We build camera rigs for television studios and effects stages. Customers now ask for a motion control camera crane on a short floor track, which repeats a recorded move for every pass.

1. We need twelve a year. It is a premium tool: repeatable motion and quick repair matter more than first cost.
2. It carries 15 kg of camera gear, with its centre of mass up to 180 mm above the camera's own plate. That is a 330 mm cine dovetail with two 3/8-16 threads 186 mm apart.
3. Top speeds with that load: track 1.2 m/s, slew 45°/s, lift 30°/s, pan 90°/s, tilt 60°/s.
4. At least 2.5 m of travel within 5 m of floor. Slew and pan at least ±150°, tilt at least ±50°.
5. Lens height from 1.35 to 1.8 m above the floor. The camera stays upright as it rises, and item 4 holds at every height.
6. The pan axis reaches at least 750 mm from the slew axis. Nothing that slews passes 1.3 m from it.
7. Passes repeat within 1 mm at the lens.
8. Supply is 48 V DC, 2 kW at most.
9. Every axis holds when power fails or the emergency stop is pressed. After an emergency stop, the crew can push the crane along by hand.
10. It can't run off the track, even at full speed. A 250 N sideways push at the lens doesn't tip it. Studios are dry but dusty.
11. The base passes an 800 mm door and gets on to the track without lifting gear. Everything, with track and camera, weighs 260 kg at most.
12. We have lathes, mills, a press brake, welding and printers. Suppliers offer laser and water-jet cutting, castings, extrusion, moulding, rod and tube bending, joinery, grinding, plating, painting, anodising and circuit boards.

## Design

**Balance before torque**

I start at the camera. I allow 12 kg for the head and its upright, so 27 kg hangs at the end of the reach. A telescopic column would give the height, but its guides would carry that load on an overhang of over 750 mm. A jib can be balanced instead, so I choose a jib on a slewing column.

The front arm is 750 mm, and the pan axis stands 98 mm further out, which gives 848 mm of reach with the jib level. Unbalanced, the jib needs 27 × 9.81 × 0.75 = 199 N m, more than the 137 N m of the strain wave gear I want. The tail therefore carries steel slabs worth about 90 N m, a trim disc of 27 N m and its own upright, about 16 N m. Two removable 5 kg discs add 37 N m each. That makes 207 N m against 199 N m. A lighter camera needs one disc or none.

To keep the camera upright I could add a levelling servo, but it would bring its own error and one more brake. A parallelogram does it with a 40 x 25 mm tube, 185 mm above the beam's pivots. At 35° the two lines are still 152 mm apart. The head's offset and a fully tilted camera give 57 N m, so the link carries about 370 N.

The beam runs beside the column and the link runs on the centre line, so neither has to pass through the lift drive. The beam is a 100 x 50 mm box with walls just under 5 mm. Its second moment is about 1.65 million mm⁴, so 265 N at 750 mm bends it 0.3 mm. The price is twist, because the load sits 97 mm to one side, and pivot pins that stand out from the beam. A pin sees 265 N × 72 mm plus 31 N m from a camera tilted sideways, 50 N m in all, or 64 MPa in a 20 mm section. I make the pins of 42CrMo4.

**Five axes**

For tilt, I could put the camera's centre on the axis. Its plate would then hang 180 mm below, and the plate's ends would sweep a 244 mm radius, so the fork would be tall and wider than the camera. I put the camera on top of a compact drum. Its centre is then 256 mm above the axis and needs 15 × 9.81 × 0.256 × sin 55° = 31 N m. The tilt drive is rated at 35 N m and its brake holds 0.32 × 160 = 51 N m.

Lift, pan and tilt each use a strain wave set and a crossed roller bearing: 160:1, 100:1 and 160:1. The lift brake holds 1.3 × 160 = 208 N m, so the jib stays up even with both discs off. With both on and nothing on the nose, the tail pulls 207 N m, which leaves no margin, so the stay described below must be on whenever the head is off. Slew uses a 50:1 planetary gearbox and a 3:1 belt, which leaves the column's centre free for cables. The slewing inertia is about 40 kg m², so 65 N m reaches 45°/s in half a second.

**Grip on the rail**

A rack would need matched joints across three track sections and would collect dust. I drive by friction and read a magnetic tape on the rail to correct creep. The crane, with both discs and 15 kg of camera gear, weighs about 195 kg. At rest, four driven tyres carry half, 956 N, so a peak of 350 N asks for friction of 0.37, and more when acceleration shifts weight to the other bogies. One motor drives both wheels of one bogie through a belt, and a cardan shaft turns the opposite bogie.

At that peak, the traction and the shaft put 175 × 0.15 + 14 = 40 N m on the motor's bogie. Its wheel load resists with 478 × 0.09 = 43 N m at rest, and with less after that shift, so it could rear. A cushioned post on the frame takes the reaction.

The bogies rock, so that the two tyres of each share its load. Guide rollers hook 7 mm under the rails' lips with 1 mm of play.

The motor's brake gives 1.3 × 20 / 0.08 = 325 N and stops 195 kg from 1.2 m/s in about 0.43 m if the tyres grip, which takes a friction of 325 / 956 = 0.34, and more when weight shifts off them. Magnetic strips warn the safety relay 700 mm before the buffers. If all that fails, the crane brings 140 J to two shock absorbers of 120 J each.

**Making a dozen**

Twelve a year pays for no casting patterns or moulds. Most flat pieces are laser-cut 6061-T6 plate, with bearing seats milled and edge threads drilled in jigs. Drums, flanges and column pieces are turned in two chuckings, so every seat must be open to one end. Axles are C45. Rails and beam are extrusions: 96 m of rail a year justifies a die more easily than 19 m of beam.

Motors, gears, bearings, belts, wheels, drives and shock absorbers are bought. Three 400 W and two 100 W motors share two sizes. The drives sit in side pods under lids with four screws each.

There are no slip rings. Slew and pan stop at ±172°, and the leads hang in loops. The tilt lead climbs inside the column and leaves by a window; the pan lead stays outside. Both follow the beam.

The track goes down first. The dolly rolls on over two ramps, then the end stops go on. Column, lift unit, beam, discs, end uprights, link, tail slabs and head follow. Each strain wave motor comes out backwards on its adapter with the wave generator, so the output bearing stays in place. The pan unit has to leave its riser first, and the tilt's far cheek has to come off. The lift's brake comes out with its motor, and the jib could then swing down on someone. A dead motor can leave it at any angle, so the kit holds a stay: a 10 mm steel plate with a curved slot, 136 mm from the lift axis, 100° long and 15 mm wide, so that the foot screws' 14 mm heads come out through it. It goes on before the motor comes out, with the leads pushed aside and two M8 x 25 screws in the hub disc below the beam. Then the post's two near foot screws give way, one at a time, to M8 x 60 screws of class 8.8, which pass through the slot with 6 mm thick C45 washers in front and 22 mm long sleeves behind, all 25 mm across. At 17 kN each and a friction of 0.15 they hold 2 × 17,000 × 0.15 × 0.136 = 694 N m. That is more than twice 207 N m, the tail's pull with nothing on the nose.

**Against the brief**

1. Volume: suits jigs and stock. Not costed.
2. Payload and plate: met, 15 kg, with screws 186 mm apart.
3. Speeds: met, but the track reaches 1.2 m/s only in the middle 1.35 m of its travel. In the last 700 mm at each end the relay allows 0.8 m/s, and less close to the buffers. The track motor turns at 2,865 of its 3,000 rpm; the others stay below 1,700.
4. Travel: met, 2,754 mm in 4.2 m of floor, buffers included. Slew and pan reach ±170°, tilt ±55°.
5. Height: met, 1.19 to 2.05 m. The 1.35 m height needs 21° nose down. Below 25° nose down the controller cuts tilt to ±48°. Below 20° with pan past ±150° it cuts it to ±40°, because the camera's rods would reach the link. Both cuts lie outside the ranges asked for.
6. Reach: met, 848 mm with the jib level and 798 mm at the 1.35 m lens height. It falls to 712 mm only at the ends of the lift, outside the heights asked for. Swing: met, 1,290 mm at most. A monitor arm 584 mm above the tilt axis would reach about 1.4 m at full tilt, and a drive behind the handle would also pass 1.3 m. Either could hit someone, so all camera gear must keep within 1,300 − 848 = 452 mm of the point where the pan and tilt axes cross. The monitor and the drive therefore sit at the camera's sides. The drive's furthest corner is 347 mm from that point and the top rods' ends are 440 mm. The monitor's arm ends at 325 mm, and a monitor of 185 x 125 x 35 mm, held by the middle of its back, adds 117 mm at most. At full tilt the drive still passes more than 100 mm above the link. If it weighs 2 kg, it pulls sideways with 2.2 N m, at right angles to the tilted camera's 31 N m, which makes 31.1 N m. It also brings the camera's centre about 10 mm forward, and the camera slides back on its dovetail to balance.
7. Repeatability: to be tested. Beam twist and tyre creep are the likely errors.
8. Power: the motors total 1,400 W, which leaves 600 W for losses and control. Simultaneous peaks are to be tested.
9. Holding: met by five brakes with the head on. The lift's holds 208 N m against at most 207 − 12 × 9.81 × 0.75 = 119 N m with the camera off, and the tilt's 51 N m against 31 N m. A toggle frees the track's brake after an emergency stop, but only while the 24 V control supply is live. The push force is to be tested.
10. Run-off: met on energy, 140 J, or 175 J with the motor still pushing, against 240 J. The forward pitch on to the guide rollers' hooks is to be tested, once the load on their studs has been worked out. Tipping: 250 N at 2.05 m makes 513 N m about the floor, and the beam and discs, which hang to one side, add about 30 N m. Crane and track resist with 240 × 9.81 × 0.28 = 659 N m. Met by calculation, but only because the hooks bring in the track's weight. Dust: not shown. Stopping within the strips' 700 mm takes a friction of at least 0.21, so the grip on a dusty rail must be measured before release and the track's peak force set by it. The floor plate's air inlets need filters, which aren't in the model yet.
11. Door: met, 647 mm over the belt pulleys. Loading: met with the supply lead plugged in and its control pair live, since the driven wheels are otherwise locked. Even the whole crane needs only 195 × 9.81 × 38 / 520 = 140 N up the ramps, plus the drive's drag. The rollers clear a floor by only 5 mm, so cables must be moved first. Mass: the early estimate of 211 kg was too low; the pieces add up to about 247 kg with both discs, stops, ramps and 15 kg of camera gear. That leaves 13 kg for the leads, which aren't in the sum, so the limit isn't shown to be met until they are added in and the crane is weighed.
12. Shop: met, all within the trades listed.

The model shows the stay's two threads in the hub disc, but not the stay, and the monitor's arm and lead, but not the monitor. Of the two 5 kg discs it shows one.

design.py (build123d, millimetres) builds the pieces and their assembly, and ends with product, the parts list, where each made piece names the folder of its shop programs. Part 1 of 5:

FILE: design.py
"""Rail-mounted motion control camera crane: track, slew, lift, pan and tilt."""

import math
from collections import defaultdict
from contextlib import contextmanager
from typing import NamedTuple

from build123d import *


# ---------------------------------------------------------------- pose
JIB_ANGLE, PAN_ANGLE = 11, 28
SLEW_RANGE, LIFT_RANGE, PAN_RANGE, TILT_RANGE = 170, 35, 170, 55  # each way from straight and level

# ---------------------------------------------------------------- track
GAUGE = 480  # between the wheels' middles
RAIL_H, RAIL_IN, RAIL_OUT = 40, 38, 40  # running face; inner and outer face from the wheel's middle
LIP_IN, LIP_T, RIB_OUT, RIB_H = 48, 6, 33, 16  # guide rib with its lip, high enough to keep the guide rollers above the treads
JOINER, JOINER_L, JOINER_Y, JOINER_Z, JOINER_SET = 30, 90, -18, 19, 30  # square bar in the rail's inner chamber
LONG_RAIL, SHORT_RAIL, TRACK_X = 2400, 800, -110
TIE_W, TIE_H, TIE_Z, TIE_END, TIE_SCREW_X = 50, 20, 18, 115, 16
TIE_SLEEVE_D, TIE_SLEEVE_HOLE = 14, 14.5  # carries a tie screw's pull across the rail's chambers
BRAKING_WAY = 700  # from 1.2 m/s on a dusty rail, with the relay's delay; a magnetic strip marks that way before the buffers
STOP_BAR, STOP_W, STOP_FACE, STOP_BACK, STOP_SADDLE, STOP_TOP = (100, 80), 80, 27, 60, 12, 84  # an end stop straddles each last tie
BUFFER_M, BUFFER_L, BUFFER_STROKE, BUFFER_HEAD, BUFFER_Y, BUFFER_Z = 25, 190, 100, 12, 20, 65  # shock absorbers M25 x 1.5, level with the dolly's floor
RAMP_L, RAMP_LEVEL, RAMP_W, RAMP_TOE, KERB_H = 1000, 480, 80, 2, 6  # the dolly is rolled on over two ramps
FUNNEL, FUNNEL_THROAT, RAMP_PIN, RAMP_PIN_OUT = (58, 72), 100, (10, 70), 35  # their kerbs line the tyres up, their pins stick in the rails
TAPE_W, TAPE_T, TAPE_L = 10, 1.5, 3200  # magnetic scale

# ---------------------------------------------------------------- bogies
BOGIE_X, WHEEL_X, WHEEL_D, WHEEL_W, HUB_D = 395, 90, 160, 56, 104
BOGIE_DROP, BOGIE_GAP, BOGIE_T, BOGIE_TOP, BOGIE_NECK, BOGIE_BOSS = 70, 62, 15, 37, 41, 32
AXLE_D, BUSH_D, BUSH_L, CROSS_D, CROSS_SEAT, LIP_D = 20, 24, 25, 30, 25, 36
KEY_W, KEY_L, KEY_SUNK, KEY_PROUD = 6, 22, 3.5, 2.8  # DIN 6885 key for a 20 mm shaft
SHAFT_PRESS, RING_PRESS = 0.01, 0.02  # of a bearing on a k5 seat and in an N7 bore
CLAMP_GAP = 0.3  # a shaft ends this short, so that its end screw clamps what sits on it
BOGIE_DOWEL, BOGIE_DOWEL_AT = (8, 80), (32, 12)  # two run through each block into both plates, and bring the bearing seats in line
LINE_HUB_D, LINE_HUB_L, LINE_TUBE_D, LINE_HOLE_D = 32, 50, 25, 50  # a cardan shaft drives the far right bogie from the near one, and has room to rock with it on the ramps
TORQUE_AT, TORQUE_PLAY = (50, 50), 0.5  # a cushioned post takes the track motor's reaction, so that its bogie can't rear
AXLE_SEAT = AXLE_D + SHAFT_PRESS
BOGIE_ROCK = 0.2  # degrees that the tyres' give allows on a true rail; lifted off, a bogie swings further
AXLE_Z = RAIL_H + WHEEL_D / 2
PIVOT_Z = AXLE_Z + BOGIE_DROP
BOGIE_OUT = BOGIE_GAP / 2 + BOGIE_T

# ---------------------------------------------------------------- dolly
FLOOR_Z, FLOOR_T, DECK_TOP, DECK_T = 60, 10, 340, 15
POD_X, POD_Y, POD_TOP, POD_SLOPE, POD_END_T, POD_SIDE_T, LID_T = 220, 262, 272, 30, 10, 8, 3
FRAME_X, FRAME_Y, FRAME_T, FRAME_LOW = 420, 150, 12, 212
SLOPE, SLOPE_X, SLOPE_Z, PANEL_T, PANEL_L, COVER_T, COVER_R, COVER_X = 42, 228, 331, 5, 176, 3, 4, 368
BULKHEAD_X, BULKHEAD_T = 194, 12
HANDLE_D, HANDLE_SPAN, HANDLE_H, HANDLE_R, HANDLE_LEAN, HANDLE_Y, HANDLE_Z = 10, 100, 42, 18, 28, 213, 255
GUIDE_X, GUIDE_D, GUIDE_BLOCK, GUIDE_STUD_D, GUIDE_THROW = 370, 40, (60, 40, 40), 12, 0.8  # guide rollers, set by their eccentric studs
GUIDE_FLANGE_D, GUIDE_FLANGE_T, GUIDE_LOW = 54, 4, 5  # their lowest point stands that far above the treads
STATIONS, STATION_Z, STATION_SPAN = (-135, -45, 45, 135), 165, 112  # drives and relays in the pods
WIRE_HOLE_X, WIRE_HOLE_Z, WIRE_HOLE_D = 90, 270, 50
EDGING_T, EDGING_LIP, PANE_T = 1, 3, 3  # rubber on the edges that cables pass; clear guards behind the frames' windows
BOARD_X, BOARD_Y, CONTROLLER_X, CONTROLLER_Y, CONVERTER_X = 245, 72, 300, -60, 62  # on the floor plate
BOARD, BOARD_HOLES, STANDOFF_H = (120, 80, 1.6), (110, 70), 10
BOARD_PLUGS = {"supply": (50, 0), "controller": (-50, 0), "slew brake": (-36, -31), "lift brake": (-20, -31), "track brake": (-4, -31), "spare inputs": (25, -31),
               "tilt brake": (-36, 31), "pan brake": (-20, 31), "brake relay": (25, 31)}
RELEASE_AT = (145, 105)  # toggle switch on the near lid
FLOOR_TOP, DECK_Z, FRAME_IN = FLOOR_Z + FLOOR_T, DECK_TOP - DECK_T, FRAME_Y - FRAME_T
RIB_Y = GAUGE / 2 - (LIP_IN + RIB_OUT) / 2
GUIDE_Y = GAUGE / 2 - LIP_IN - GUIDE_D / 2 - 0.1

# ---------------------------------------------------------------- slew and column
SLEW_RECESS, SEAL_D, SEAL_T, BOSS_D, CABLE_BORE = 2, 190, 12, 160, 76
TABLE_D, TABLE_T, FOOT_D, FOOT_T, FOOT_PCD, FOOT_PILOT, COLLAR_D, COLLAR_H = 256, 14, 250, 10, 190, 100, 152, 25
COLUMN_D, COLUMN_WALL, COLUMN_TOP, CAP_T, CAP_PLUG, CAP_PILOT = 140, 10, 779, 10, 22, 25
COLUMN_SEAT, COLUMN_BORE = COLUMN_D - 1, COLUMN_D - 2 * COLUMN_WALL + 2  # turned at the tube's foot and top
WINDOW, WINDOW_Z, WINDOW_TURN = (56, 56, 9), 636, 20
SPINDLE_D, SPINDLE_T, SPINDLE_PILOT, SPINDLE_PCD, SLEW_BELT_Z = 116, 12, 86, 100, 163
BELT_SLACKEN, BELT_TIGHTEN, DRAW_Y, DRAW_SEAT = 12, 4, 100, 12  # the slew motor's travel in its slots; two screws draw it toward the cross axle
DOG_T, DOG_REACH, DOG_ROOT, DOG_TIP = 12, 136, 40, 10  # it meets a cushioned screw head at 172 degrees each way
CUSHION = (16, 24, 10)  # polyurethane sleeve on the head of an M10 screw
SCALE_D, SCALE_W, SCALE_Z = 124, 12, 250  # ring of the column's own encoder
MOTOR_PLATE_W, MOTOR_PLATE_T, MOTOR_PLATE_Z, MOTOR_PLATE_SCREW = 88, 15, 198, 22
TABLE_Z = DECK_TOP + 1
FOOT_Z = TABLE_Z + TABLE_T
COLUMN_Z = FOOT_Z + FOOT_T

# ---------------------------------------------------------------- lift and jib
LIFT_Z, LINK_RISE, FRONT_ARM, REAR_ARM, WEIGHT_ARM = 940, 185, 750, 800, 746
FORK_GAP, PLATE_T = 80, 10  # between and of all cheeks and post plates
POST_R, POST_TOP, POST_FOOT, POST_BLOCK_H, POST_SPACER, POST_SPACER_Z = 100, (26, 199), 63, 30, (60, 20), 112
DISC_D, DISC_T = 200, 20
BEAM_H, BEAM_W, BEAM_Y, BEAM_NOSE, BEAM_TAIL, BEAM_RIBS = 100, 50, 72, 22, 16, (9, 14, 35, 42)
INSERT_H, INSERT_W, NOSE_INSERT_L, TAIL_INSERT_L, SPACER_POST, SPACER_RAIL = 90, 40, 140, 110, 24, 6
BEAM_PEG, LINK_PEG, LINK_SLEEVE_D, SLEEVE_PRESS = (6, 12), (4, 8), 16, 0.04  # pegs in the far walls stop what is pushed down the tubes
CLAMP, HUB_SCREW_X, HUB_SCREW_Z, CORNER_X, CORNER_Z = (400, 96, 6), 76, 25, 189, 37
LINK_H, LINK_W, LINK_WALL, LINK_END, LINK_PIN_D, LINK_MID_SCREW, LINK_END_SCREW = 40, 25, 3, 20, 12, 110, 64
BLOCK_R, BLOCK_FRONT, BLOCK_BACK, BLOCK_TOP, BLOCK_STEP, CHEEK_W = 28, 32, 12, 120, 30, 27
CABLE_WAY, CABLE_WAY_Z, NOSE_L, NOSE_T, PAN_REACH = (46, 28), 78, 156, 12, 98
WEIGHT_D, WEIGHT_T, TRIM_T, BAR_D, WEIGHT_COLLAR_L = 175, 35, 20, 28, 40
BAR_L, BAR_SPIGOT = 68, 16  # the bar takes none, one or two discs
TAIL_BLOCK_T, TAIL_PLATE_T, TAIL_W, TAIL_H, TAIL_BLOCK_R, TAIL_BLOCK_Z, TAIL_STUD_Z = 55, 25, 100, 186, 3, 31, 40
TAIL_DOWEL, TAIL_DOWEL_IN, TAIL_DOWEL_Y, TAIL_DOWEL_Z = (8, 100), 24, 26, 84  # block and plate hang on two long pins while the knob is out
FORK_OUT = FORK_GAP / 2 + PLATE_T
LINK_CORE = (LINK_H - 2 * LINK_WALL - 0.4, LINK_W - 2 * LINK_WALL - 0.4)  # of its inserts

# ---------------------------------------------------------------- head
RISER_D, RISER_BORE, RISER_L, RISER_FLOOR, RISER_PCD, RISER_PILOT, PAN_COLLAR = 96, 86, 140, 12, 68, 50, 44
RISER_WINDOW, RISER_WINDOW_Z, RISER_WINDOW_TURN = (28, 80, 12), 75, 225
RISER_WELL, RISER_WELL_Z = 54, 4  # room for the pan motor's brake
HEAD_BLOCK, HEAD_RISE, HEAD_R, HEAD_WAIST, HEAD_FOOT = (110, 80, 20), 90, 62, 45, 115
HEAD_DOWEL, HEAD_DOWEL_IN, HEAD_DOWEL_X = (6, 14), 9, 18  # they carry the near plate beside its lever and screw
HEAD_DOWEL_SEAT, HEAD_DOWEL_SLOT = HEAD_DOWEL[1] - HEAD_DOWEL_IN + 0.5, 7  # in that plate one stands in a hole, the other in a slot
PAN_PEG, PAN_PEG_OUT, PAN_DOG, PAN_STOP_R, PAN_STOP_TURN = (5, 16), 5, (6, 30), 51.5, 22  # a cushioned pin meets a fixed one at 172 degrees each way
TILT_DOG, TILT_STOP_R, TILT_STOP_TURN, TILT_STOP = (8, 20), 51, 240, 57  # a cushioned pin in a curved slot under the cover
PIN_CUSHION_T, PIN_CUSHION_L = 2, 8  # polyurethane
PIN_PRESS = 0.02  # the stop pins are hardened, ISO 8734, and their holes take an undersize dowel reamer
CHEEK_X, CHEEK_TOP, CHEEK_LOW, CHEEK_R, COVER_D, TILT_COVER_T = 131, 66, 48, 64, 124, 8
CRADLE_SPACERS, CRADLE_SPACER_D, CAMERA_SCREW_X = ((-111, 54), (-75, 31), (75, 31), (111, 54)), 14, 93
LENS_Z, ROD_D, ROD_SPAN = 255, 19, 104  # 19 mm studio rods
CHEEK_IN = FORK_OUT + 1
PLATFORM_TOP = CHEEK_TOP + PLATE_T

# ---------------------------------------------------------------- bought units
PITCH = {3: 0.5, 4: 0.7, 5: 0.8, 6: 1, 8: 1.25, 10: 1.5, 12: 1.75}
TAP_DRILL = {3: 2.5, 4: 3.3, 5: 4.2, 6: 5, 8: 6.8, 10: 8.5, 12: 10.2}
CLEARANCE = {3: 3.4, 4: 4.5, 5: 5.5, 6: 6.6, 8: 9, 10: 11, 12: 13}
CAP_HEAD = {3: 5.5, 4: 7, 5: 8.5, 6: 10, 8: 13, 10: 16}
BUTTON_HEAD = {3: 5.7, 4: 7.6, 5: 9.5, 6: 10.5, 8: 14}
SENSOR_M, SOCKET_M, INLET_M, STOP_HOLE, CAMERA_THREAD = 12, 20, 25, 22.3, 9.525  # M12 x 1, M20 x 1.5, M25 x 1.5, 22 mm button, 3/8-16
SWITCH_L, READER_L, SWITCH_TAIL = 50, 100, 8
GEARBOX_L, GEARBOX_FLANGE, GEARBOX_T, GEARBOX_PCD, GEARBOX_SHAFT = 85, 86, 8, 74, 56
CARRIER_D, CARRIER_FROM, CARRIER_TO = 46, -42, -12


class Ball(NamedTuple):  # deep groove ball bearing
    d: int
    od: int
    b: int


class Ring(NamedTuple):  # bolted crossed roller bearing
    d: int
    od: int
    b: int
    pitch: int
    roller: float
    n: int
    inner_pcd: int
    outer_pcd: int
    m: int
    sink: float


class Gear(NamedTuple):  # strain wave cup set
    size: int
    ratio: int
    od: int
    w: float
    pcd: int
    m: int
    length: float
    boss: float
    bore: int
    boss_pcd: int
    boss_n: int
    boss_m: int
    proud: float
    hub: float

    @property
    def pd(self):
        return self.size * 2.54

    @property
    def cup(self):
        return self.length - self.w - self.proud


class Motor(NamedTuple):  # servo motor on a square flange
    side: int
    length: int
    flange: int
    pilot: int
    pcd: int
    m: int
    shaft: int
    reach: int
    key: int


class Belt(NamedTuple):  # HTD belt on two pulleys
    pitch: int
    width: int
    teeth: int
    n1: int
    n2: int
    centres: float


class Joint(NamedTuple):  # strain wave joint; depths run from the housing's output face inward
    ring: Ring
    gear: Gear
    motor: Motor
    od: int
    length: int
    cup_at: int
    motor_at: int
    flange_d: int
    flange_t: int
    flange_pcd: int
    flange_m: int
    adapter_d: int
    adapter_t: int
    adapter_pcd: int

    @property
    def spline_at(self):
        return self.cup_at + self.gear.cup


B6004, B6001, B6813 = Ball(20, 42, 12), Ball(12, 28, 8), Ball(65, 85, 10)
SLEW_RING = Ring(115, 240, 28, 178, 11.2, 12, 139, 217, 8, 8.6)
LIFT_RING = Ring(80, 165, 22, 124, 8.8, 10, 97, 148, 5, 5.4)
HEAD_RING = Ring(35, 95, 15, 66, 6, 8, 45, 83, 4, 4.4)
SERVO_400 = Motor(60, 130, 8, 50, 70, 5, 14, 30, 5)
SERVO_100_BRAKED = Motor(40, 115, 5, 30, 46, 4, 8, 25, 3)
LIFT = Joint(LIFT_RING, Gear(32, 160, 110, 14, 100, 5, 44, 52, 26, 40, 8, 8, 6.2, 31.4), SERVO_400, 192, FORK_GAP, 26, 82, 136, 12, 122, 6, 140, 10, 126)
PAN = Joint(HEAD_RING, Gear(17, 100, 60, 6.5, 54, 3, 32.5, 27.2, 10, 19, 6, 5, 4.6, 18.8), SERVO_100_BRAKED, 112, 62, 17, 62, 78, 11, 66, 4, 80, 8, 70)
TILT = Joint(HEAD_RING, Gear(20, 160, 70, 7.5, 62, 3, 33.5, 32, 16, 24, 8, 5, 4.7, 20.9), SERVO_100_BRAKED, 120, FORK_GAP, 19, 63, 78, 11, 66, 4, 96, 8, 83)
DRUM_PCD = {LIFT: 179, TILT: 108}  # screws of the side plates
FLANGE_PILOT = 20
TRACK_BELT = Belt(5, 25, 100, 28, 28, 2 * WHEEL_X)
SLEW_BELT = Belt(8, 30, 132, 24, 72, 330.3)
TRACK_RATIO, SLEW_RATIO = 20, 50  # of the planetary gearboxes
PULLEY_HUB, PULLEY_FLANGE = 4, 1.5
TRACK_PULLEY_L = PULLEY_HUB + 2 * PULLEY_FLANGE + TRACK_BELT.width + 2
SLEW_PULLEY_TOP = SLEW_BELT_Z + SLEW_BELT.width / 2 + 1 + PULLEY_FLANGE + PULLEY_HUB
SLEW_RING_Z = DECK_Z + SLEW_RECESS - SLEW_RING.b

# ================================================================ drawing aids
X, Y, Z = Vector(1, 0, 0), Vector(0, 1, 0), Vector(0, 0, 1)
HERE, HALF_TURN, OVER = Location(), Rot(0, 0, 180), Rot(180, 0, 0)
ABOVE, BELOW = (Align.CENTER, Align.CENTER, Align.MIN), (Align.CENTER, Align.CENTER, Align.MAX)
CUT = Mode.SUBTRACT
EDGE = -0.5  # the usual lead-in chamfer


def sin(degrees):
    return math.sin(math.radians(degrees))


def cos(degrees):
    return math.cos(math.radians(degrees))


def at(x, y, z, up=Z, along=None):
    """A frame at a point, with its z axis up and its x axis along."""
    along = along or (X if abs(up.X) < 0.9 else Y)
    return Location(Plane((x, y, z), x_dir=along - up * along.dot(up), z_dir=up))


def circle_of(pcd, n, z=0, up=Z, start=0):
    return [at(pcd / 2 * cos(start + 360 * k / n), pcd / 2 * sin(start + 360 * k / n), z, up) for k in range(n)]


def round_about(d, n, z, start=0):
    """Seats that look outward from a cylinder."""
    return [Rot(0, 0, start + 360 * k / n) * at(d / 2, 0, z, X) for k in range(n)]


def outline(*corners):
    """A flat face through corners (x, y) or (x, y, size): a positive size rounds the corner, a negative one chamfers it."""
    points, turns = [Vector(c[0], c[1]) for c in corners], []
    for k, corner in enumerate(corners):
        p, size = points[k], corner[2] if len(corner) > 2 else 0
        back, on = (points[k - 1] - p).normalized(), (points[(k + 1) % len(points)] - p).normalized()
        half = math.radians(back.get_angle(on)) / 2
        reach = size / math.tan(half) if size > 0 else -size
        crown = p + (back + on).normalized() * (size / math.sin(half) - size) if size > 0 else None
        turns.append((p + back * reach, crown, p + on * reach))
    edges = []
    for k, (start, crown, end) in enumerate(turns):
        if crown is not None:
            edges.append(Edge.make_three_point_arc(start, crown, end))
        elif start != end:
            edges.append(Edge.make_line(start, end))
        if end != (following := turns[(k + 1) % len(turns)][0]):
            edges.append(Edge.make_line(end, following))
    face = Face(Wire(edges))
    return face if face.normal_at().Z > 0 else -face


def mirrored(*corners):
    """An outline that is symmetric about its y axis, from its right half."""
    return outline(*corners, *[(-c[0], *c[1:]) for c in reversed(corners) if c[0]])


def pad(w, h, r):
    return mirrored((w / 2, -h / 2, r), (w / 2, h / 2, r))


def section(*corners):
    """Half the section of a round piece, by radius and height."""
    return Plane.XZ * outline(*corners)


def holes(d, depth, *places, lead=0):
    with Locations(*[place * Pos(0, 0, lead) for place in places]):
        Cylinder(d / 2, depth + lead, align=BELOW, mode=CUT)


def fit_bore(d, depth, *places):
    """A fitting bore with a lead-in chamfer."""
    holes(d, depth, *places)
    with Locations(*places):
        Cone(d / 2, d / 2 - EDGE, -EDGE, align=BELOW, mode=CUT)


def dowel_holes(d, depth, *places):
    """Blind reamed holes, drilled 2 deeper."""
    fit_bore(d, depth, *places)
    holes(d - 0.3, depth + 2, *places)


def threads(m, depth, *places, lead=0):
    """Blind tapped holes, drilled two pitches deeper."""
    holes(m, depth, *places, lead=lead)
    holes(TAP_DRILL[m], depth + math.ceil(2 * PITCH[m]), *places)


class Screws(NamedTuple):
    head: str  # Cap, Button or Sunk
    m: int
    length: int
    grip: float  # from the seat to the mouth of the thread
    seats: list


def clear(screws, place=HERE, counterbore=0):
    """Clearance holes for these screws, in the piece that lies at place."""
    seats = [place.inverse() * seat for seat in screws.seats]
    holes(CLEARANCE[screws.m], screws.grip + 1, *seats)
    with Locations(*seats):
        if screws.head == "Sunk":
            Cone(screws.m / 2, 1.12 * screws.m, 0.62 * screws.m, align=BELOW, mode=CUT)
        if counterbore:
            Cylinder(math.ceil(CAP_HEAD[screws.m] + 0.6) / 2, counterbore, align=ABOVE, mode=CUT)


def tap(screws, place=HERE, through=0):
    """Threads for these screws, in the piece that lies at place."""
    mouths = [place.inverse() * seat * Pos(0, 0, -screws.grip) for seat in screws.seats]
    if through:
        holes(screws.m, through + 1, *mouths, lead=0.5)
    else:
        threads(screws.m, math.ceil(screws.length - screws.grip + 1.5 * PITCH[screws.m]), *mouths, lead=0.5)


def keyway(w, length, floor, z):
    """A keyseat with round ends, open toward +x."""
    extrude(Plane((floor, 0, z), x_dir=Z, z_dir=X) * outline(*[(a * length / 2, b * w / 2, w / 2) for a, b in ((-1, -1), (1, -1), (1, 1), (-1, 1))]), 2 * w, mode=CUT)


def keyed_bore(d, w, height, z0, z1):
    with Locations((0, 0, z0)):
        Cylinder(d / 2, z1 - z0, align=ABOVE, mode=CUT)
        Box(d / 2 + height, w, z1 - z0, align=(Align.MIN, Align.CENTER, Align.MIN), mode=CUT)


def block(x0, x1, y0, y1, z0, z1, mode=Mode.ADD):
    with Locations((x0, y0, z0)):
        Box(x1 - x0, y1 - y0, z1 - z0, align=Align.MIN, mode=mode)


def rod(d, start, end, mode=Mode.ADD):
    way = Vector(end) - Vector(start)
    with Locations(at(*start, way.normalized())):
        Cylinder(d / 2, way.length, align=ABOVE, mode=mode)


SIDES = (-1, 1)
CORNERS = [(a, b) for a in SIDES for b in SIDES]

# ================================================================ track
TIE_L = GAUGE - 2 * RAIL_IN
TIE_SPOTS = {LONG_RAIL: [k * (LONG_RAIL / 2 - TIE_END) / 2 for k in range(-2, 3)], SHORT_RAIL: [k * (SHORT_RAIL / 2 - TIE_END) for k in SIDES]}
TRACK_HALF = LONG_RAIL / 2 + SHORT_RAIL
TIE_SCREWS = Screws("Cap", 8, 100, RAIL_IN + RAIL_OUT, [at(a * TIE_SCREW_X, b * (GAUGE / 2 + RAIL_OUT), 0, Y * b) for a, b in CORNERS])
TIE_SLEEVE_L = RAIL_OUT - JOINER_Y + JOINER / 2 + 0.2
JOINER_SCREW = Screws("Button", 8, 20, RAIL_IN + JOINER_Y - JOINER / 2, [at(0, -RAIL_IN - JOINER_Y, JOINER_SET, -Y)])
BUCKLE_SCREWS = Screws("Button", 8, 25, 8, [Pos(a * TIE_END, 0, 8) for a in SIDES])
STOP_SCREW = Screws("Cap", 8, 30, STOP_SADDLE, [Pos(0, 0, TIE_Z + TIE_H / 2 + STOP_SADDLE)])
BUFFER_AT = [at(STOP_FACE, b * BUFFER_Y, BUFFER_Z, -X) for b in SIDES]
TRAVEL = TRACK_HALF - TIE_END + STOP_FACE - BUFFER_STROKE - BUFFER_HEAD - FRAME_X - COVER_T  # each way from the track's middle
STRIP_L = BRAKING_WAY + BUFFER_STROKE + 10
RAMP_SLOPE = (RAIL_H - RAMP_TOE) / (RAMP_L - RAMP_LEVEL)
RAMP_PIN_AT = {side: [at(0, side * (JOINER_Y + b * (JOINER - RAMP_PIN[0]) / 2), JOINER_Z + (JOINER - RAMP_PIN[0]) / 2, -X) for b in SIDES] for side in SIDES}


def rail_section():
    chamber = JOINER / 2 + 0.2
    with BuildSketch() as profile:
        add(outline((-RAIL_IN, 0, 1), (RAIL_OUT, 0, 5), (RAIL_OUT, RAIL_H, 5), (-RIB_OUT, RAIL_H, 1), (-RIB_OUT, RAIL_H + RIB_H, 2), (-LIP_IN, RAIL_H + RIB_H, 1),
                    (-LIP_IN, RAIL_H + RIB_H - LIP_T, 1), (-RAIL_IN, RAIL_H + RIB_H - LIP_T, 1)))
        with Locations((JOINER_Y, JOINER_Z), (JOINER_Y + RAIL_IN, JOINER_Z)):
            RectangleRounded(2 * chamber, 2 * chamber, 0.6, mode=CUT)
    return profile.sketch


def make_rail(length):
    with BuildPart() as rail:
        extrude(Plane.YZ * rail_section(), length / 2, both=True)
        seats = [at(x + a * TIE_SCREW_X, RAIL_OUT, TIE_Z, Y) for x in TIE_SPOTS[length] for a in SIDES]
        holes(CLEARANCE[TIE_SCREWS.m], RAIL_IN + RAIL_OUT, *seats)
        holes(TIE_SLEEVE_HOLE, TIE_SLEEVE_L, *seats)
        holes(CLEARANCE[JOINER_SCREW.m], JOINER_SCREW.grip + 1, *[at(a * (length / 2 - JOINER_SET), -RAIL_IN, JOINER_Z, -Y) for a in SIDES])
    return rail.part


def make_long_rail():
    return make_rail(LONG_RAIL)


def make_short_rail():
    return make_rail(SHORT_RAIL)


def make_tie():
    with BuildPart() as tie:
        Box(TIE_W, TIE_L, TIE_H)
        tap(TIE_SCREWS)
        holes(8, TIE_H, Pos(0, 0, TIE_H / 2))  # M8, for a turnbuckle's eye or an end stop
    return tie.part


def make_tie_sleeve():
    return make_sleeve(CLEARANCE[TIE_SCREWS.m], TIE_SLEEVE_D, TIE_SLEEVE_L)


def make_joiner():  # joins two rails
    with BuildPart() as bar:
        Box(JOINER, JOINER, JOINER_L, align=ABOVE)
        tap(JOINER_SCREW)
    return bar.part


def make_end_stop():
    """x runs outward from the tie's middle."""
    front, low, seat = STOP_BACK - STOP_BAR[0], STOP_TOP - STOP_BAR[1], TIE_Z + TIE_H / 2
    with BuildPart() as stop:
        block(front, STOP_BACK, -STOP_W / 2, STOP_W / 2, low, STOP_TOP)
        block(front, STOP_FACE, -STOP_W / 2, STOP_W / 2, seat + STOP_SADDLE, STOP_TOP, CUT)
        block(-TIE_W / 2 - 0.15, TIE_W / 2 + 0.15, -STOP_W / 2, STOP_W / 2, low, seat, CUT)
        clear(STOP_SCREW)
        holes(BUFFER_M, STOP_BACK - STOP_FACE, *BUFFER_AT)
    return stop.part


def make_buffer():
    """A shock absorber's rod with its piston and head, drawn out."""
    with BuildPart() as buffer:
        revolve(section((0, -40), (9, -40), (9, -25), (4, -25), (4, BUFFER_STROKE), (10, BUFFER_STROKE), (10, BUFFER_STROKE + BUFFER_HEAD, -1), (0, BUFFER_STROKE + BUFFER_HEAD)), Axis.Z)
    return buffer.part


def make_buffer_cylinder():
    floor = -40 - BUFFER_STROKE
    with BuildPart() as cylinder:
        revolve(section((0, -BUFFER_L), (BUFFER_M / 2, -BUFFER_L, -1), (BUFFER_M / 2, 0, -1), (4.02, 0), (4.02, -25), (9.02, -25), (9.02, floor), (0, floor)), Axis.Z)
    return cylinder.part


def make_ramp():
    """x runs outward from the rail's end; it suits either rail."""
    top, (throat, mouth) = RAIL_H + KERB_H, FUNNEL
    with BuildPart() as ramp:
        extrude(Plane.XZ * outline((0, 0), (RAMP_L, 0), (RAMP_L, RAMP_TOE), (RAMP_LEVEL - KERB_H / RAMP_SLOPE, top), (0, top)), RAMP_W / 2, both=True)
        groove = [(0, throat / 2), (FUNNEL_THROAT, throat / 2), (RAMP_LEVEL, mouth / 2)]
        extrude(Pos(0, 0, RAIL_H) * outline(*groove, *[(x, -y) for x, y in reversed(groove)]), KERB_H, mode=CUT)
        holes(RAMP_PIN[0] + 0.1, RAMP_PIN[1] - RAMP_PIN_OUT, *RAMP_PIN_AT[-1], *RAMP_PIN_AT[1])  # the pins are set in epoxy
    return ramp.part


def make_turnbuckle():
    with BuildPart() as buckle:
        for a in SIDES:
            rod(7.8, (a * 22, 0, 4), (a * TIE_END, 0, 4))
            rod(22, (a * TIE_END, 0, 0), (a * TIE_END, 0, BUCKLE_SCREWS.grip))
            rod(16, (a * 44, 0, 4), (a * 58, 0, 4))
            block(-50, 50, a * 9 - 2.5, a * 9 + 2.5, 0, 8)
        clear(BUCKLE_SCREWS)
    return buckle.part


def make_tape(length):
    with BuildPart() as tape:
        Box(length, TAPE_W, TAPE_T, align=ABOVE)
    return tape.part


# ================================================================ bogies: z runs outward along the pivot, y is up
BOGIE_SEATS = [(a * x, y) for a in SIDES for x, y in ((30, 28), (12, -28))]
BOGIE_SCREWS = Screws("Button", 6, 30, BOGIE_T, [Pos(x, y, BOGIE_T) for x, y in BOGIE_SEATS])
GEARBOX_SCREWS = Screws("Cap", 5, 20, GEARBOX_T, circle_of(GEARBOX_PCD, 4, -GEARBOX_T, -Z))
BEARING_OUT = BOGIE_GAP / 2 + B6004.b
BOGIE_DOWELS = [Pos(a * BOGIE_DOWEL_AT[0], BOGIE_DOWEL_AT[1]) for a in SIDES]
BLOCK_FACES = [side * Pos(0, 0, BOGIE_GAP / 2) for side in (Rot(0, 180, 0), HERE)]  # inner and outer


def bogie_outline():
    low = -BOGIE_DROP
    with BuildSketch() as plate:
        add(mirrored((0, low + 12, 30), (WHEEL_X - BOGIE_BOSS * sin(30), low - BOGIE_BOSS * cos(30)), (WHEEL_X + BOGIE_BOSS * sin(30), low + BOGIE_BOSS * cos(30)),
                     (BOGIE_NECK, low + (BOGIE_BOSS + (WHEEL_X - BOGIE_NECK) * sin(30)) / cos(30), 24), (BOGIE_NECK, BOGIE_TOP, 6)))
        with Locations((-WHEEL_X, low), (WHEEL_X, low)):
            Circle(BOGIE_BOSS)
        SlotOverall(54, 28, mode=CUT)
    return plate.sketch


def make_bogie_plate(gearbox=False):
    with BuildPart() as plate:
        extrude(bogie_outline(), BOGIE_T)
        if gearbox:  # a wider boss takes the gearbox
            with Locations((-WHEEL_X, -BOGIE_DROP)):
                Cylinder(GEARBOX_FLANGE / 2, BOGIE_T, align=ABOVE)
            holes(5, BOGIE_T, *[Pos(-WHEEL_X, -BOGIE_DROP) * seat for seat in circle_of(GEARBOX_PCD, 4, BOGIE_T)])
            fit_bore(LIP_D, BOGIE_T, Pos(-WHEEL_X, -BOGIE_DROP, BOGIE_T))
            holes(CUSHION[1] + 2 * TORQUE_PLAY, BOGIE_T, Pos(TORQUE_AT[0], -TORQUE_AT[1], BOGIE_T))
        axles = [at(a * WHEEL_X, -BOGIE_DROP, 0, -Z) for a in SIDES]
        holes(LIP_D, BOGIE_T, *axles)
        fit_bore(B6004.od, B6004.b, *axles)
        dowel_holes(BOGIE_DOWEL[0], (BOGIE_DOWEL[1] - BOGIE_GAP) / 2 + 1, *[place * OVER for place in BOGIE_DOWELS])
        clear(BOGIE_SCREWS)
    return plate.part


def make_bogie_drive_plate():
    return make_bogie_plate(gearbox=True)


def make_bogie_block():
    with BuildPart() as piece:
        extrude(mirrored((16, -34, 3), (24, -16, 30), (BOGIE_NECK, 4, 10), (BOGIE_NECK, BOGIE_TOP, 6)), BOGIE_GAP / 2, both=True)
        fit_bore(BUSH_D, BOGIE_GAP / 2, *[at(0, 0, a * BOGIE_GAP / 2, Z * a) for a in SIDES])
        for face in BLOCK_FACES:
            tap(BOGIE_SCREWS, face.inverse())
        fit_bore(BOGIE_DOWEL[0], BOGIE_GAP, *[BLOCK_FACES[1] * place for place in BOGIE_DOWELS])
    return piece.part


def make_sleeve(d, od, length, edge=0):
    with BuildPart() as sleeve:
        revolve(section((d / 2, 0), (od / 2, 0, edge), (od / 2, length, edge), (d / 2, length)), Axis.Z)
    return sleeve.part


def make_wheel_hub():
    rim, boss = HUB_D / 2, 13.5
    half = [(AXLE_D / 2, BOGIE_GAP / 2, EDGE), (boss, BOGIE_GAP / 2), (boss + 3, WHEEL_W / 2), (rim, WHEEL_W / 2, -1)]
    with BuildPart() as hub:
        revolve(section(*half, *[(c[0], -c[1], *c[2:]) for c in reversed(half)]), Axis.Z)
        block(0, AXLE_D / 2 + KEY_PROUD, -KEY_W / 2, KEY_W / 2, -BOGIE_GAP / 2, BOGIE_GAP / 2, CUT)
    return hub.part


def make_tyre():
    with BuildPart() as tyre:
        revolve(section((HUB_D / 2, -WHEEL_W / 2), (WHEEL_D / 2, -WHEEL_W / 2, 7), (WHEEL_D / 2, WHEEL_W / 2, 7), (HUB_D / 2, WHEEL_W / 2)), Axis.Z)
    return tyre.part


def make_wheel_axle():
    end = BEARING_OUT - CLAMP_GAP
    with BuildPart() as axle:
        revolve(section((0, -end), (AXLE_SEAT / 2, -end, EDGE), (AXLE_SEAT / 2, end, EDGE), (0, end)), Axis.Z)
        threads(8, 20, *[at(0, 0, a * end, Z * a) for a in SIDES])
    return axle.part


PULLEY_END = BEARING_OUT + TRACK_PULLEY_L
PULLEY_KEY_Z, STUB_KEY_Z, STUB_L = BEARING_OUT + TRACK_PULLEY_L / 2 - 2, -BEARING_OUT - 20, 34
STUB_KEY_L, STUB_KEY_SUNK, COLLAR_END = 20, 3, -BEARING_OUT - 2.5


def make_belt_axle(stub=False):
    """Axle of a driven wheel, with a collar inside and the pulley outside; the stub goes into the gearbox or the line shaft."""
    collar, end, motor = COLLAR_END, PULLEY_END - CLAMP_GAP, SERVO_400
    inner = [(0, -BEARING_OUT - STUB_L), (motor.shaft / 2 - 0.01, -BEARING_OUT - STUB_L, EDGE), (motor.shaft / 2 - 0.01, collar)] if stub else [(0, collar)]
    with BuildPart() as axle:
        revolve(section(*inner, (12.5, collar), (12.5, -BEARING_OUT), (AXLE_SEAT / 2, -BEARING_OUT), (AXLE_SEAT / 2, end, EDGE), (0, end)), Axis.Z)
        threads(8, 20, Pos(0, 0, end))
        for z in (0, PULLEY_KEY_Z):
            keyway(KEY_W, KEY_L, AXLE_D / 2 - KEY_SUNK, z)
        if stub:
            keyway(motor.key, STUB_KEY_L, motor.shaft / 2 - STUB_KEY_SUNK, STUB_KEY_Z)
    return axle.part


def make_drive_axle():
    return make_belt_axle(stub=True)


LINE_HUB_AT = Pos(0, 0, COLLAR_END - 0.2) * OVER  # on a wheel's stub; z runs across the track
LINE_SCREW_AT = at(0, -LINE_HUB_D / 2, 15, -Y)
LINE_SPAN = GAUGE + 2 * LINE_HUB_AT.position.Z


def line_hub():
    revolve(section((0, 0), (LINE_HUB_D / 2, 0, -1), (LINE_HUB_D / 2, LINE_HUB_L, -2), (0, LINE_HUB_L)), Axis.Z)
    keyed_bore(SERVO_400.shaft, SERVO_400.key, 2.3, 0, STUB_L - 2)
    holes(5, LINE_HUB_D / 2, LINE_SCREW_AT)


def make_line_shaft():  # one hub and the tube; the two joints' crosses aren't drawn
    with BuildPart() as shaft:
        line_hub()
        rod(LINE_TUBE_D, (0, 0, LINE_HUB_L), (0, 0, LINE_SPAN - LINE_HUB_L + 10))
    return shaft.part


def make_line_shaft_hub():
    with BuildPart() as hub:
        line_hub()
        holes(LINE_TUBE_D + 1.2, 10.2, Pos(0, 0, LINE_HUB_L))
    return hub.part


TORQUE_POST_L = GAUGE / 2 - BOGIE_OUT - FRAME_Y
TORQUE_SCREW = Screws("Cap", 10, 55, TORQUE_POST_L, [at(BOGIE_X - TORQUE_AT[0], -FRAME_Y - TORQUE_POST_L, PIVOT_Z - TORQUE_AT[1], -Y)])


def make_torque_post():
    return make_sleeve(CLEARANCE[TORQUE_SCREW.m], CUSHION[1], TORQUE_POST_L, EDGE)


def make_key(w, length):
    with BuildPart() as key:
        with BuildSketch():
            SlotOverall(length, w)
        extrude(amount=w)
    return key.part


CROSS_END = GAUGE / 2 + BOGIE_GAP / 2 + 0.2
CROSS_AT = [at(a * BOGIE_X, 0, PIVOT_Z, Y) for a in SIDES]
DRAW_SCREWS = Screws("Cap", 6, 55, BOGIE_X + DRAW_SEAT - SLEW_BELT.centres - MOTOR_PLATE_W / 2, [at(-BOGIE_X - DRAW_SEAT, b * DRAW_Y, PIVOT_Z, -X) for b in SIDES])


def make_cross_axle():
    neck = GAUGE / 2 - BOGIE_GAP / 2 - 0.2
    half = [(0, CROSS_END), (AXLE_D / 2 - 0.02, CROSS_END, EDGE), (AXLE_D / 2 - 0.02, neck), (CROSS_SEAT / 2 - 0.02, neck, EDGE), (CROSS_SEAT / 2 - 0.02, FRAME_IN), (CROSS_D / 2, FRAME_IN)]
    with BuildPart() as axle:
        revolve(section(*half, *[(c[0], -c[1], *c[2:]) for c in reversed(half)]), Axis.Z)
        threads(8, 20, *[at(0, 0, a * CROSS_END, Z * a) for a in SIDES])
        clear(DRAW_SCREWS, CROSS_AT[0], counterbore=CROSS_D / 2 - DRAW_SEAT)
    return axle.part


# ================================================================ dolly: screws of the near side; the far side is the same, half a turn round
FRAME_MID, POD_END_MID = FRAME_Y - FRAME_T / 2, POD_X - POD_END_T / 2
FRAME_AT = at(0, -FRAME_IN, 0, -Y)
POD_END_AT = [at(x, 0, 0, -X, -Y) for x in (POD_X, POD_END_T - POD_X)]
POD_SIDE_AT = at(0, POD_SIDE_T - POD_Y, 0, -Y)
LID_AT = at(0, -POD_Y, POD_TOP, Vector(0, -sin(POD_SLOPE), cos(POD_SLOPE)))
LID_L = (POD_Y - FRAME_Y) / cos(POD_SLOPE)
BULKHEAD_AT = at(BULKHEAD_X - BULKHEAD_T / 2, 0, 0, X)
PANEL_AT = at(SLOPE_X, 0, SLOPE_Z, Vector(sin(SLOPE), 0, cos(SLOPE)))
HANDLE_AT = [at(a * POD_X, -HANDLE_Y, HANDLE_Z, X * a, Vector(0, sin(HANDLE_LEAN), cos(HANDLE_LEAN))) for a in (1, -1)]
GUIDE_AT = [Pos(a * GUIDE_X, -FRAME_Y, FLOOR_Z) for a in SIDES]
SLEW_MOTOR_X = -SLEW_BELT.centres
STATION_AT = [at(x, -FRAME_Y, STATION_Z, -Y) for x in STATIONS]
RESISTOR_X, RESISTOR_SPAN, RESISTOR_Z, EARTH_X = 87, 116, 222, -182

FLOOR_SCREWS = Screws("Cap", 6, 25, FLOOR_T, [at(x, -FRAME_MID, FLOOR_Z, -Z) for x in (-300, -160, -55, 55, 160, 300)])
SILL_SCREWS = Screws("Button", 4, 20, FLOOR_T, [at(a * 135, POD_SIDE_T / 2 - POD_Y, FLOOR_Z, -Z) for a in SIDES])
DECK_SCREWS = Screws("Button", 6, 30, DECK_T, [at(x, -FRAME_MID, DECK_TOP) for x in (-205, -120, 120, 205)])
BULKHEAD_SCREWS = Screws("Cap", 6, 25, FRAME_T, [at(a * BULKHEAD_X, -FRAME_Y, z, -Y) for a in SIDES for z in (90, 190, 290)])
POD_END_SCREWS = Screws("Cap", 5, 25, FRAME_T, [at(a * POD_END_MID, -FRAME_IN, z, Y) for a in SIDES for z in (100, 265)])
POD_SIDE_SCREWS = Screws("Button", 4, 20, POD_END_T, [at(a * POD_X, POD_SIDE_T / 2 - POD_Y, z, X * a) for a in SIDES for z in (100, 240)])
LID_SCREWS = Screws("Button", 4, 12, LID_T, [LID_AT * Pos(a * POD_END_MID, y, LID_T) for a in SIDES for y in (30, 105)])
HANDLE_SCREWS = Screws("Cap", 5, 20, POD_END_T, [place * at(a * HANDLE_SPAN / 2, 0, -POD_END_T, -Z) for place in HANDLE_AT for a in SIDES])
GUIDE_SCREWS = Screws("Cap", 8, 30, FRAME_T, [place * at(a * 18, FRAME_T, 26, Y) for place in GUIDE_AT for a in SIDES])
STATION_SCREWS = Screws("Cap", 4, 12, 4, [place * Pos(0, a * STATION_SPAN / 2, 4) for place in STATION_AT for a in SIDES])
RESISTOR_SCREWS = Screws("Button", 5, 16, POD_SIDE_T, [at(RESISTOR_X + a * RESISTOR_SPAN / 2, -POD_Y, RESISTOR_Z, -Y) for a in SIDES])
EARTH_SCREW = Screws("Button", 5, 16, POD_SIDE_T, [at(EARTH_X, -POD_Y, RESISTOR_Z, -Y)])
PANEL_SCREWS = Screws("Button", 5, 12, PANEL_T, [PANEL_AT * Pos(x, a * FRAME_MID, PANEL_T) for a in SIDES for x in (20, 75, 155)])
COVER_SCREWS = Screws("Button", 5, 12, COVER_T, [at(FRAME_X + COVER_T, a * FRAME_MID, z, X) for a in SIDES for z in (110, 155)])
MOTOR_PLATE_SCREWS = Screws("Cap", 8, 30, FRAME_T + 2, [at(SLEW_MOTOR_X + a * MOTOR_PLATE_SCREW, b * (FRAME_Y + 2), MOTOR_PLATE_Z - MOTOR_PLATE_T / 2, Y * b) for a, b in CORNERS])
FLOOR_MODULES = {"Motion controller": Pos(CONTROLLER_X, CONTROLLER_Y, FLOOR_TOP) * Rot(0, 0, 90), "Converter": Pos(CONVERTER_X, 0, FLOOR_TOP)}
MODULE_SCREWS = Screws("Cap", 4, 12, 4, [place * Pos(0, a * STATION_SPAN / 2, 4) for place in FLOOR_MODULES.values() for a in SIDES])
BOARD_AT = Pos(BOARD_X, BOARD_Y, FLOOR_TOP) * Rot(0, 0, 90)
BOARD_SEATS = [Pos(a * BOARD_HOLES[0] / 2, b * BOARD_HOLES[1] / 2) for a, b in CORNERS]
FLOOR_SENSORS = [(-192, -RIB_Y), (192, -RIB_Y), (0, RIB_Y)]  # two limit switches and the tape's reader
FLOOR_SENSOR_AT = [Pos(x, y, RAIL_H + RIB_H + TAPE_T + 1 if y > 0 else FLOOR_Z) for x, y in FLOOR_SENSORS]
SOCKET_SIZES = {"Supply": INLET_M, **dict.fromkeys(("Large", "Slew", "Lift", "Pan", "Tilt"), SOCKET_M), **dict.fromkeys(("Network", "Desk", "Sync", "Small"), SENSOR_M)}  # no kind fits another
LARGE_SOCKETS = {"right": [("Large", 42, -75), ("Supply", 42, 0), ("Pan", 42, 75)], "left": [("Lift", 48, -70), ("Slew", 48, 70)]}
SMALL_SOCKETS = {"right": [(kind, x, y) for x, row in ((98, ("Network", "Desk", "Sync")), (135, ("Network", "Small", "Sync"))) for kind, y in zip(row, (-105, -70, -35))],
                 "left": [("Small", x, y) for x in (105, 140) for y in (-105, -70)]}
DOG_Z = SLEW_RING_Z - SPINDLE_T - DOG_T
SLEW_STOP_SCREW = Screws("Cap", 10, 16, 0, [at(0, -FRAME_IN, DOG_Z + DOG_T / 2, Y)])
LINE_HOLES = [(a * (BOGIE_X - WHEEL_X), AXLE_Z) for a in SIDES]
SLEW_OUTER_SCREWS = Screws("Cap", 8, 30, SLEW_RING.b - SLEW_RING.sink, circle_of(SLEW_RING.outer_pcd, SLEW_RING.n, SLEW_RING_Z + SLEW_RING.sink, -Z))


def turned(screws):
    return screws._replace(seats=[HALF_TURN * seat for seat in screws.seats])


def both(screws):
    return screws._replace(seats=screws.seats + turned(screws).seats)


def make_floor_plate():
    place = Pos(0, 0, FLOOR_Z)
    with BuildPart() as plate:
        extrude(mirrored((POD_X, -POD_Y, 1), (POD_X, -FRAME_Y, 2), (FRAME_X, -FRAME_Y, 1), (FRAME_X, FRAME_Y, 1), (POD_X, FRAME_Y, 2), (POD_X, POD_Y, 1)), FLOOR_T)
        clear(both(FLOOR_SCREWS), place)
        clear(both(SILL_SCREWS), place)
        tap(MODULE_SCREWS, place, through=FLOOR_T)
        holes(3, FLOOR_T, *[place.inverse() * BOARD_AT * seat for seat in BOARD_SEATS])
        holes(SENSOR_M, FLOOR_T, *[Pos(x, y, FLOOR_T) for x, y in FLOOR_SENSORS])
        with BuildSketch():  # air inlets
            with Locations(*[(a * x, 0) for a in SIDES for x in (120, 145)]):
                SlotOverall(180, FLOOR_T, rotation=90)
        extrude(amount=FLOOR_T, mode=CUT)
    return plate.part


def frame_window(side, lap=0):
    x, z, run = 240 - lap, FRAME_LOW - lap, 90 + 3.6 * lap
    return outline((side * x, z, 10), (side * (x + run), z, 10), (side * x, z + run * sin(SLOPE) / cos(SLOPE), 10))


def make_window_pane():  # keeps hands from the slew belt
    with BuildPart() as pane:
        extrude(frame_window(1, lap=10), PANE_T)
    return pane.part


def make_frame_plate():
    foot = SLOPE_X + (SLOPE_Z - FRAME_LOW) * cos(SLOPE) / sin(SLOPE)
    with BuildPart() as plate:
        with BuildSketch():
            add(mirrored((FRAME_X, FLOOR_TOP), (FRAME_X, FRAME_LOW, COVER_R + 1), (foot, FRAME_LOW), (SLOPE_X, SLOPE_Z), (POD_X + 0.4, SLOPE_Z), (POD_X + 0.4, DECK_Z)))
            for a in SIDES:
                add(frame_window(a), mode=CUT)
                with Locations((a * WIRE_HOLE_X, WIRE_HOLE_Z)):
                    SlotOverall(2 * WIRE_HOLE_D, WIRE_HOLE_D, mode=CUT)
                with Locations(*[(a * (SLEW_MOTOR_X + (BELT_SLACKEN - BELT_TIGHTEN) / 2) + b * MOTOR_PLATE_SCREW, MOTOR_PLATE_Z - MOTOR_PLATE_T / 2) for b in SIDES]):
                    SlotOverall(BELT_SLACKEN + BELT_TIGHTEN + CLEARANCE[8], CLEARANCE[8], mode=CUT)  # to fit and tension the slew belt
        extrude(amount=FRAME_T)
        fit_bore(CROSS_SEAT, FRAME_T, *[at(a * BOGIE_X, PIVOT_Z, 0, -Z) for a in SIDES])
        holes(SENSOR_M, FRAME_T, Pos(0, SCALE_Z, FRAME_T))
        holes(LINE_HOLE_D, FRAME_T, *[Pos(x, z, FRAME_T) for x, z in LINE_HOLES])
        for screws in (BULKHEAD_SCREWS, POD_END_SCREWS, GUIDE_SCREWS):
            clear(screws, FRAME_AT)
        for screws in (FLOOR_SCREWS, DECK_SCREWS, both(PANEL_SCREWS), both(COVER_SCREWS)):
            tap(screws, FRAME_AT)
        for screws in (STATION_SCREWS, TORQUE_SCREW, SLEW_STOP_SCREW):
            tap(screws, FRAME_AT, through=FRAME_T)
    return plate.part


def make_bulkhead():
    with BuildPart() as plate:
        with BuildSketch():
            add(mirrored((FRAME_IN, FLOOR_TOP), (FRAME_IN, DECK_Z)))
            add(mirrored((112, 92, 20), (112, 295, 20)), mode=CUT)
        extrude(amount=BULKHEAD_T)
        tap(both(BULKHEAD_SCREWS), BULKHEAD_AT)
    return plate.part


def make_deck():
    place = Pos(0, 0, DECK_Z)
    with BuildPart() as deck:
        extrude(mirrored((POD_X, -FRAME_Y, 2), (POD_X, FRAME_Y, 2)), DECK_T)
        fit_bore(SEAL_D, DECK_T, Pos(0, 0, DECK_T))
        fit_bore(SLEW_RING.od + 0.05, SLEW_RECESS, OVER)
        clear(both(DECK_SCREWS), place)
        tap(SLEW_OUTER_SCREWS, place, through=DECK_T)
    return deck.part

def make_pod_end():
    with BuildPart() as plate:
        extrude(outline((FRAME_Y, FLOOR_TOP), (POD_Y, FLOOR_TOP), (POD_Y, POD_TOP), (FRAME_Y, POD_TOP + LID_L * sin(POD_SLOPE))), POD_END_T)
        for screws in (POD_SIDE_SCREWS, HANDLE_SCREWS):
            clear(screws, POD_END_AT[0])
        for screws in (POD_END_SCREWS, LID_SCREWS):
            tap(screws, POD_END_AT[0])
    return plate.part


def make_pod_side():
    with BuildPart() as plate:
        extrude(mirrored((POD_X - POD_END_T, FLOOR_TOP), (POD_X - POD_END_T, POD_TOP)), POD_SIDE_T)
        for screws in (RESISTOR_SCREWS, EARTH_SCREW):
            clear(screws, POD_SIDE_AT)
        for screws in (POD_SIDE_SCREWS, SILL_SCREWS):
            tap(screws, POD_SIDE_AT)
    return plate.part


STOP_BUTTON_Y = 55


def make_pod_lid(button=False):
    with BuildPart() as lid:
        extrude(mirrored((POD_X, 0, 2), (POD_X, LID_L - 1, 2)), LID_T)
        clear(LID_SCREWS, LID_AT)
        if button:
            holes(STOP_HOLE, LID_T, Pos(0, STOP_BUTTON_Y, LID_T))
        else:
            holes(SENSOR_M + 0.2, LID_T, Pos(*RELEASE_AT, LID_T))
    return lid.part


def make_stop_button_lid():
    return make_pod_lid(button=True)


def make_panel(end):
    with BuildPart() as panel:
        with BuildSketch():
            add(outline((-6, -FRAME_Y, 2), (PANEL_L, -FRAME_Y, 2), (PANEL_L, FRAME_Y, 2), (-6, FRAME_Y, 2)))
            if end == "left":  # the slew gearbox stands in this notch
                with Locations((PANEL_L, 0)):
                    RectangleRounded(176, SERVO_400.side + 6, 4, mode=CUT)
        extrude(amount=PANEL_T)
        clear(PANEL_SCREWS, PANEL_AT)
        for kind, x, y in LARGE_SOCKETS[end] + SMALL_SOCKETS[end]:
            holes(SOCKET_SIZES[kind], PANEL_T, Pos(x, y, PANEL_T))
    return panel.part


def make_right_panel():
    return make_panel("right")


def make_left_panel():
    return make_panel("left")


END_COVER_AT = at(FRAME_X, 0, 0, X)


def make_end_cover():
    back, top = COVER_X - FRAME_X, FRAME_LOW + COVER_T
    with BuildPart() as cover:
        profile = outline((FLOOR_Z, 0), (FRAME_LOW, 0, COVER_R), (FRAME_LOW, back), (top, back), (top, COVER_T, COVER_R + COVER_T), (FLOOR_Z, COVER_T))
        extrude(Plane.YZ * profile, FRAME_Y, both=True)
        clear(COVER_SCREWS, END_COVER_AT)
    return cover.part


def make_handle():
    with BuildPart() as handle:
        with BuildLine(Plane.XZ):
            FilletPolyline((-HANDLE_SPAN / 2, 0), (-HANDLE_SPAN / 2, HANDLE_H), (HANDLE_SPAN / 2, HANDLE_H), (HANDLE_SPAN / 2, 0), radius=HANDLE_R)
        with BuildSketch(Plane.XY.shift_origin((-HANDLE_SPAN / 2, 0, 0))):
            Circle(HANDLE_D / 2)
        sweep()
        threads(5, 12, *[at(a * HANDLE_SPAN / 2, 0, 0, -Z) for a in SIDES])
    return handle.part


def make_guide_bracket():
    with BuildPart() as bracket:
        Box(*GUIDE_BLOCK, align=(Align.CENTER, Align.MAX, Align.MIN))
        tap(GUIDE_SCREWS, GUIDE_AT[0])
        fit_bore(GUIDE_STUD_D, GUIDE_BLOCK[2], at(0, FRAME_Y - GUIDE_Y, 0, -Z))
    return bracket.part


GUIDE_STUD_L, GUIDE_END = GUIDE_BLOCK[2] + 14, RAIL_H + GUIDE_LOW - FLOOR_Z


def make_guide_stud():
    with BuildPart() as stud:
        revolve(section((0, 0), (10, 0), (10, -2.8), (7, -2.8), (7, GUIDE_END + 2.8), (10, GUIDE_END + 2.8), (10, GUIDE_END), (0, GUIDE_END)), Axis.Z)
        rod(GUIDE_STUD_D - 0.04, (GUIDE_THROW, 0, 0), (GUIDE_THROW, 0, GUIDE_BLOCK[2] - 3))
        rod(10, (GUIDE_THROW, 0, 0), (GUIDE_THROW, 0, GUIDE_STUD_L))
        with BuildSketch(Plane.XY.offset(GUIDE_STUD_L)):
            with Locations((GUIDE_THROW, 0)):
                RegularPolygon(2, 6, major_radius=False)
        extrude(amount=-5, mode=CUT)
    return stud.part


def make_guide_roller():  # its flange hooks under the rail's lip
    hook = GUIDE_END + GUIDE_FLANGE_T
    with BuildPart() as roller:
        revolve(section((7.05, -3), (GUIDE_D / 2, -3, EDGE), (GUIDE_D / 2, hook), (GUIDE_FLANGE_D / 2, hook, -1), (GUIDE_FLANGE_D / 2, GUIDE_END, EDGE), (10.2, GUIDE_END), (10.2, GUIDE_END + 3), (7.05, GUIDE_END + 3)), Axis.Z)
    return roller.part


# ================================================================ slew and column
MOTOR_PLATE_AT = Pos(SLEW_MOTOR_X, 0, MOTOR_PLATE_Z - MOTOR_PLATE_T)
SLEW_GEARBOX_AT = Pos(SLEW_MOTOR_X, 0, MOTOR_PLATE_Z) * OVER
SLEW_RING_TOP = SLEW_RING_Z + SLEW_RING.b
SPINDLE_SCREWS = Screws("Cap", 8, 40, SPINDLE_T + DOG_T, circle_of(SLEW_RING.inner_pcd, SLEW_RING.n, DOG_Z, -Z))
SLEW_WEB = 12
PULLEY_SCREWS = Screws("Cap", 6, 25, SLEW_WEB, circle_of(SPINDLE_PCD, 6, SLEW_PULLEY_TOP - SLEW_WEB, -Z))
TABLE_SCREWS = Screws("Cap", 8, 30, FOOT_Z - 9 - SLEW_RING_TOP, circle_of(SLEW_RING.inner_pcd, SLEW_RING.n, FOOT_Z - 9))
FOOT_SCREWS = Screws("Cap", 8, 20, FOOT_T, circle_of(FOOT_PCD, 8, COLUMN_Z, start=22.5))
COLLAR_SCREWS = Screws("Sunk", 6, 16, (COLLAR_D - COLUMN_SEAT) / 2, round_about(COLLAR_D, 6, COLUMN_Z + COLLAR_H / 2))
CAP_SCREWS = Screws("Sunk", 6, 20, (COLUMN_D - COLUMN_BORE) / 2, round_about(COLUMN_D, 6, COLUMN_TOP - CAP_PLUG / 2))
TUBE_AT = Pos(0, 0, COLUMN_Z) * Rot(0, 0, WINDOW_TURN)
POST_Z = COLUMN_TOP + CAP_T
POST_BLOCK_SCREWS = Screws("Cap", 8, 45, POST_BLOCK_H, [Pos(a * 42, b * 12, POST_Z + POST_BLOCK_H) for a, b in CORNERS])
SLEW_READER_AT = at(0, SCALE_D / 2 + 1, SCALE_Z, Y)


def make_motor_plate():
    with BuildPart() as plate:
        extrude(mirrored((MOTOR_PLATE_W / 2, -FRAME_IN), (MOTOR_PLATE_W / 2, FRAME_IN)), MOTOR_PLATE_T)
        fit_bore(LIP_D, MOTOR_PLATE_T, Pos(0, 0, MOTOR_PLATE_T))
        tap(GEARBOX_SCREWS, SLEW_GEARBOX_AT.inverse() * MOTOR_PLATE_AT, through=MOTOR_PLATE_T)
        for screws in (MOTOR_PLATE_SCREWS, DRAW_SCREWS._replace(length=DRAW_SCREWS.length + BELT_TIGHTEN)):
            tap(screws, MOTOR_PLATE_AT)
    return plate.part


def make_slew_spindle():
    place, low, pilot = Pos(0, 0, SLEW_RING_Z), SLEW_PULLEY_TOP - SLEW_RING_Z, SLEW_RING.d / 2 - 0.02
    with BuildPart() as spindle:
        revolve(section((CABLE_BORE / 2, 5, -1), (pilot, 5, EDGE), (pilot, 0), (BOSS_D / 2, 0, EDGE), (BOSS_D / 2, -SPINDLE_T, EDGE), (SPINDLE_D / 2, -SPINDLE_T), (SPINDLE_D / 2, low, EDGE),
                        (SPINDLE_PILOT / 2 - 0.02, low), (SPINDLE_PILOT / 2 - 0.02, low - 5, EDGE), (CABLE_BORE / 2, low - 5, -1)), Axis.Z)
        clear(SPINDLE_SCREWS, place)
        tap(PULLEY_SCREWS, place)
    return spindle.part


def make_slew_dog():
    with BuildPart() as dog:
        with BuildSketch():
            Circle(BOSS_D / 2)
            add(mirrored((DOG_ROOT / 2, BOSS_D / 2 - 4), (DOG_TIP / 2, DOG_REACH, 2)))
            Circle(SPINDLE_D / 2 + 0.3, mode=CUT)
        extrude(amount=DOG_T)
        clear(SPINDLE_SCREWS, Pos(0, 0, DOG_Z))
    return dog.part
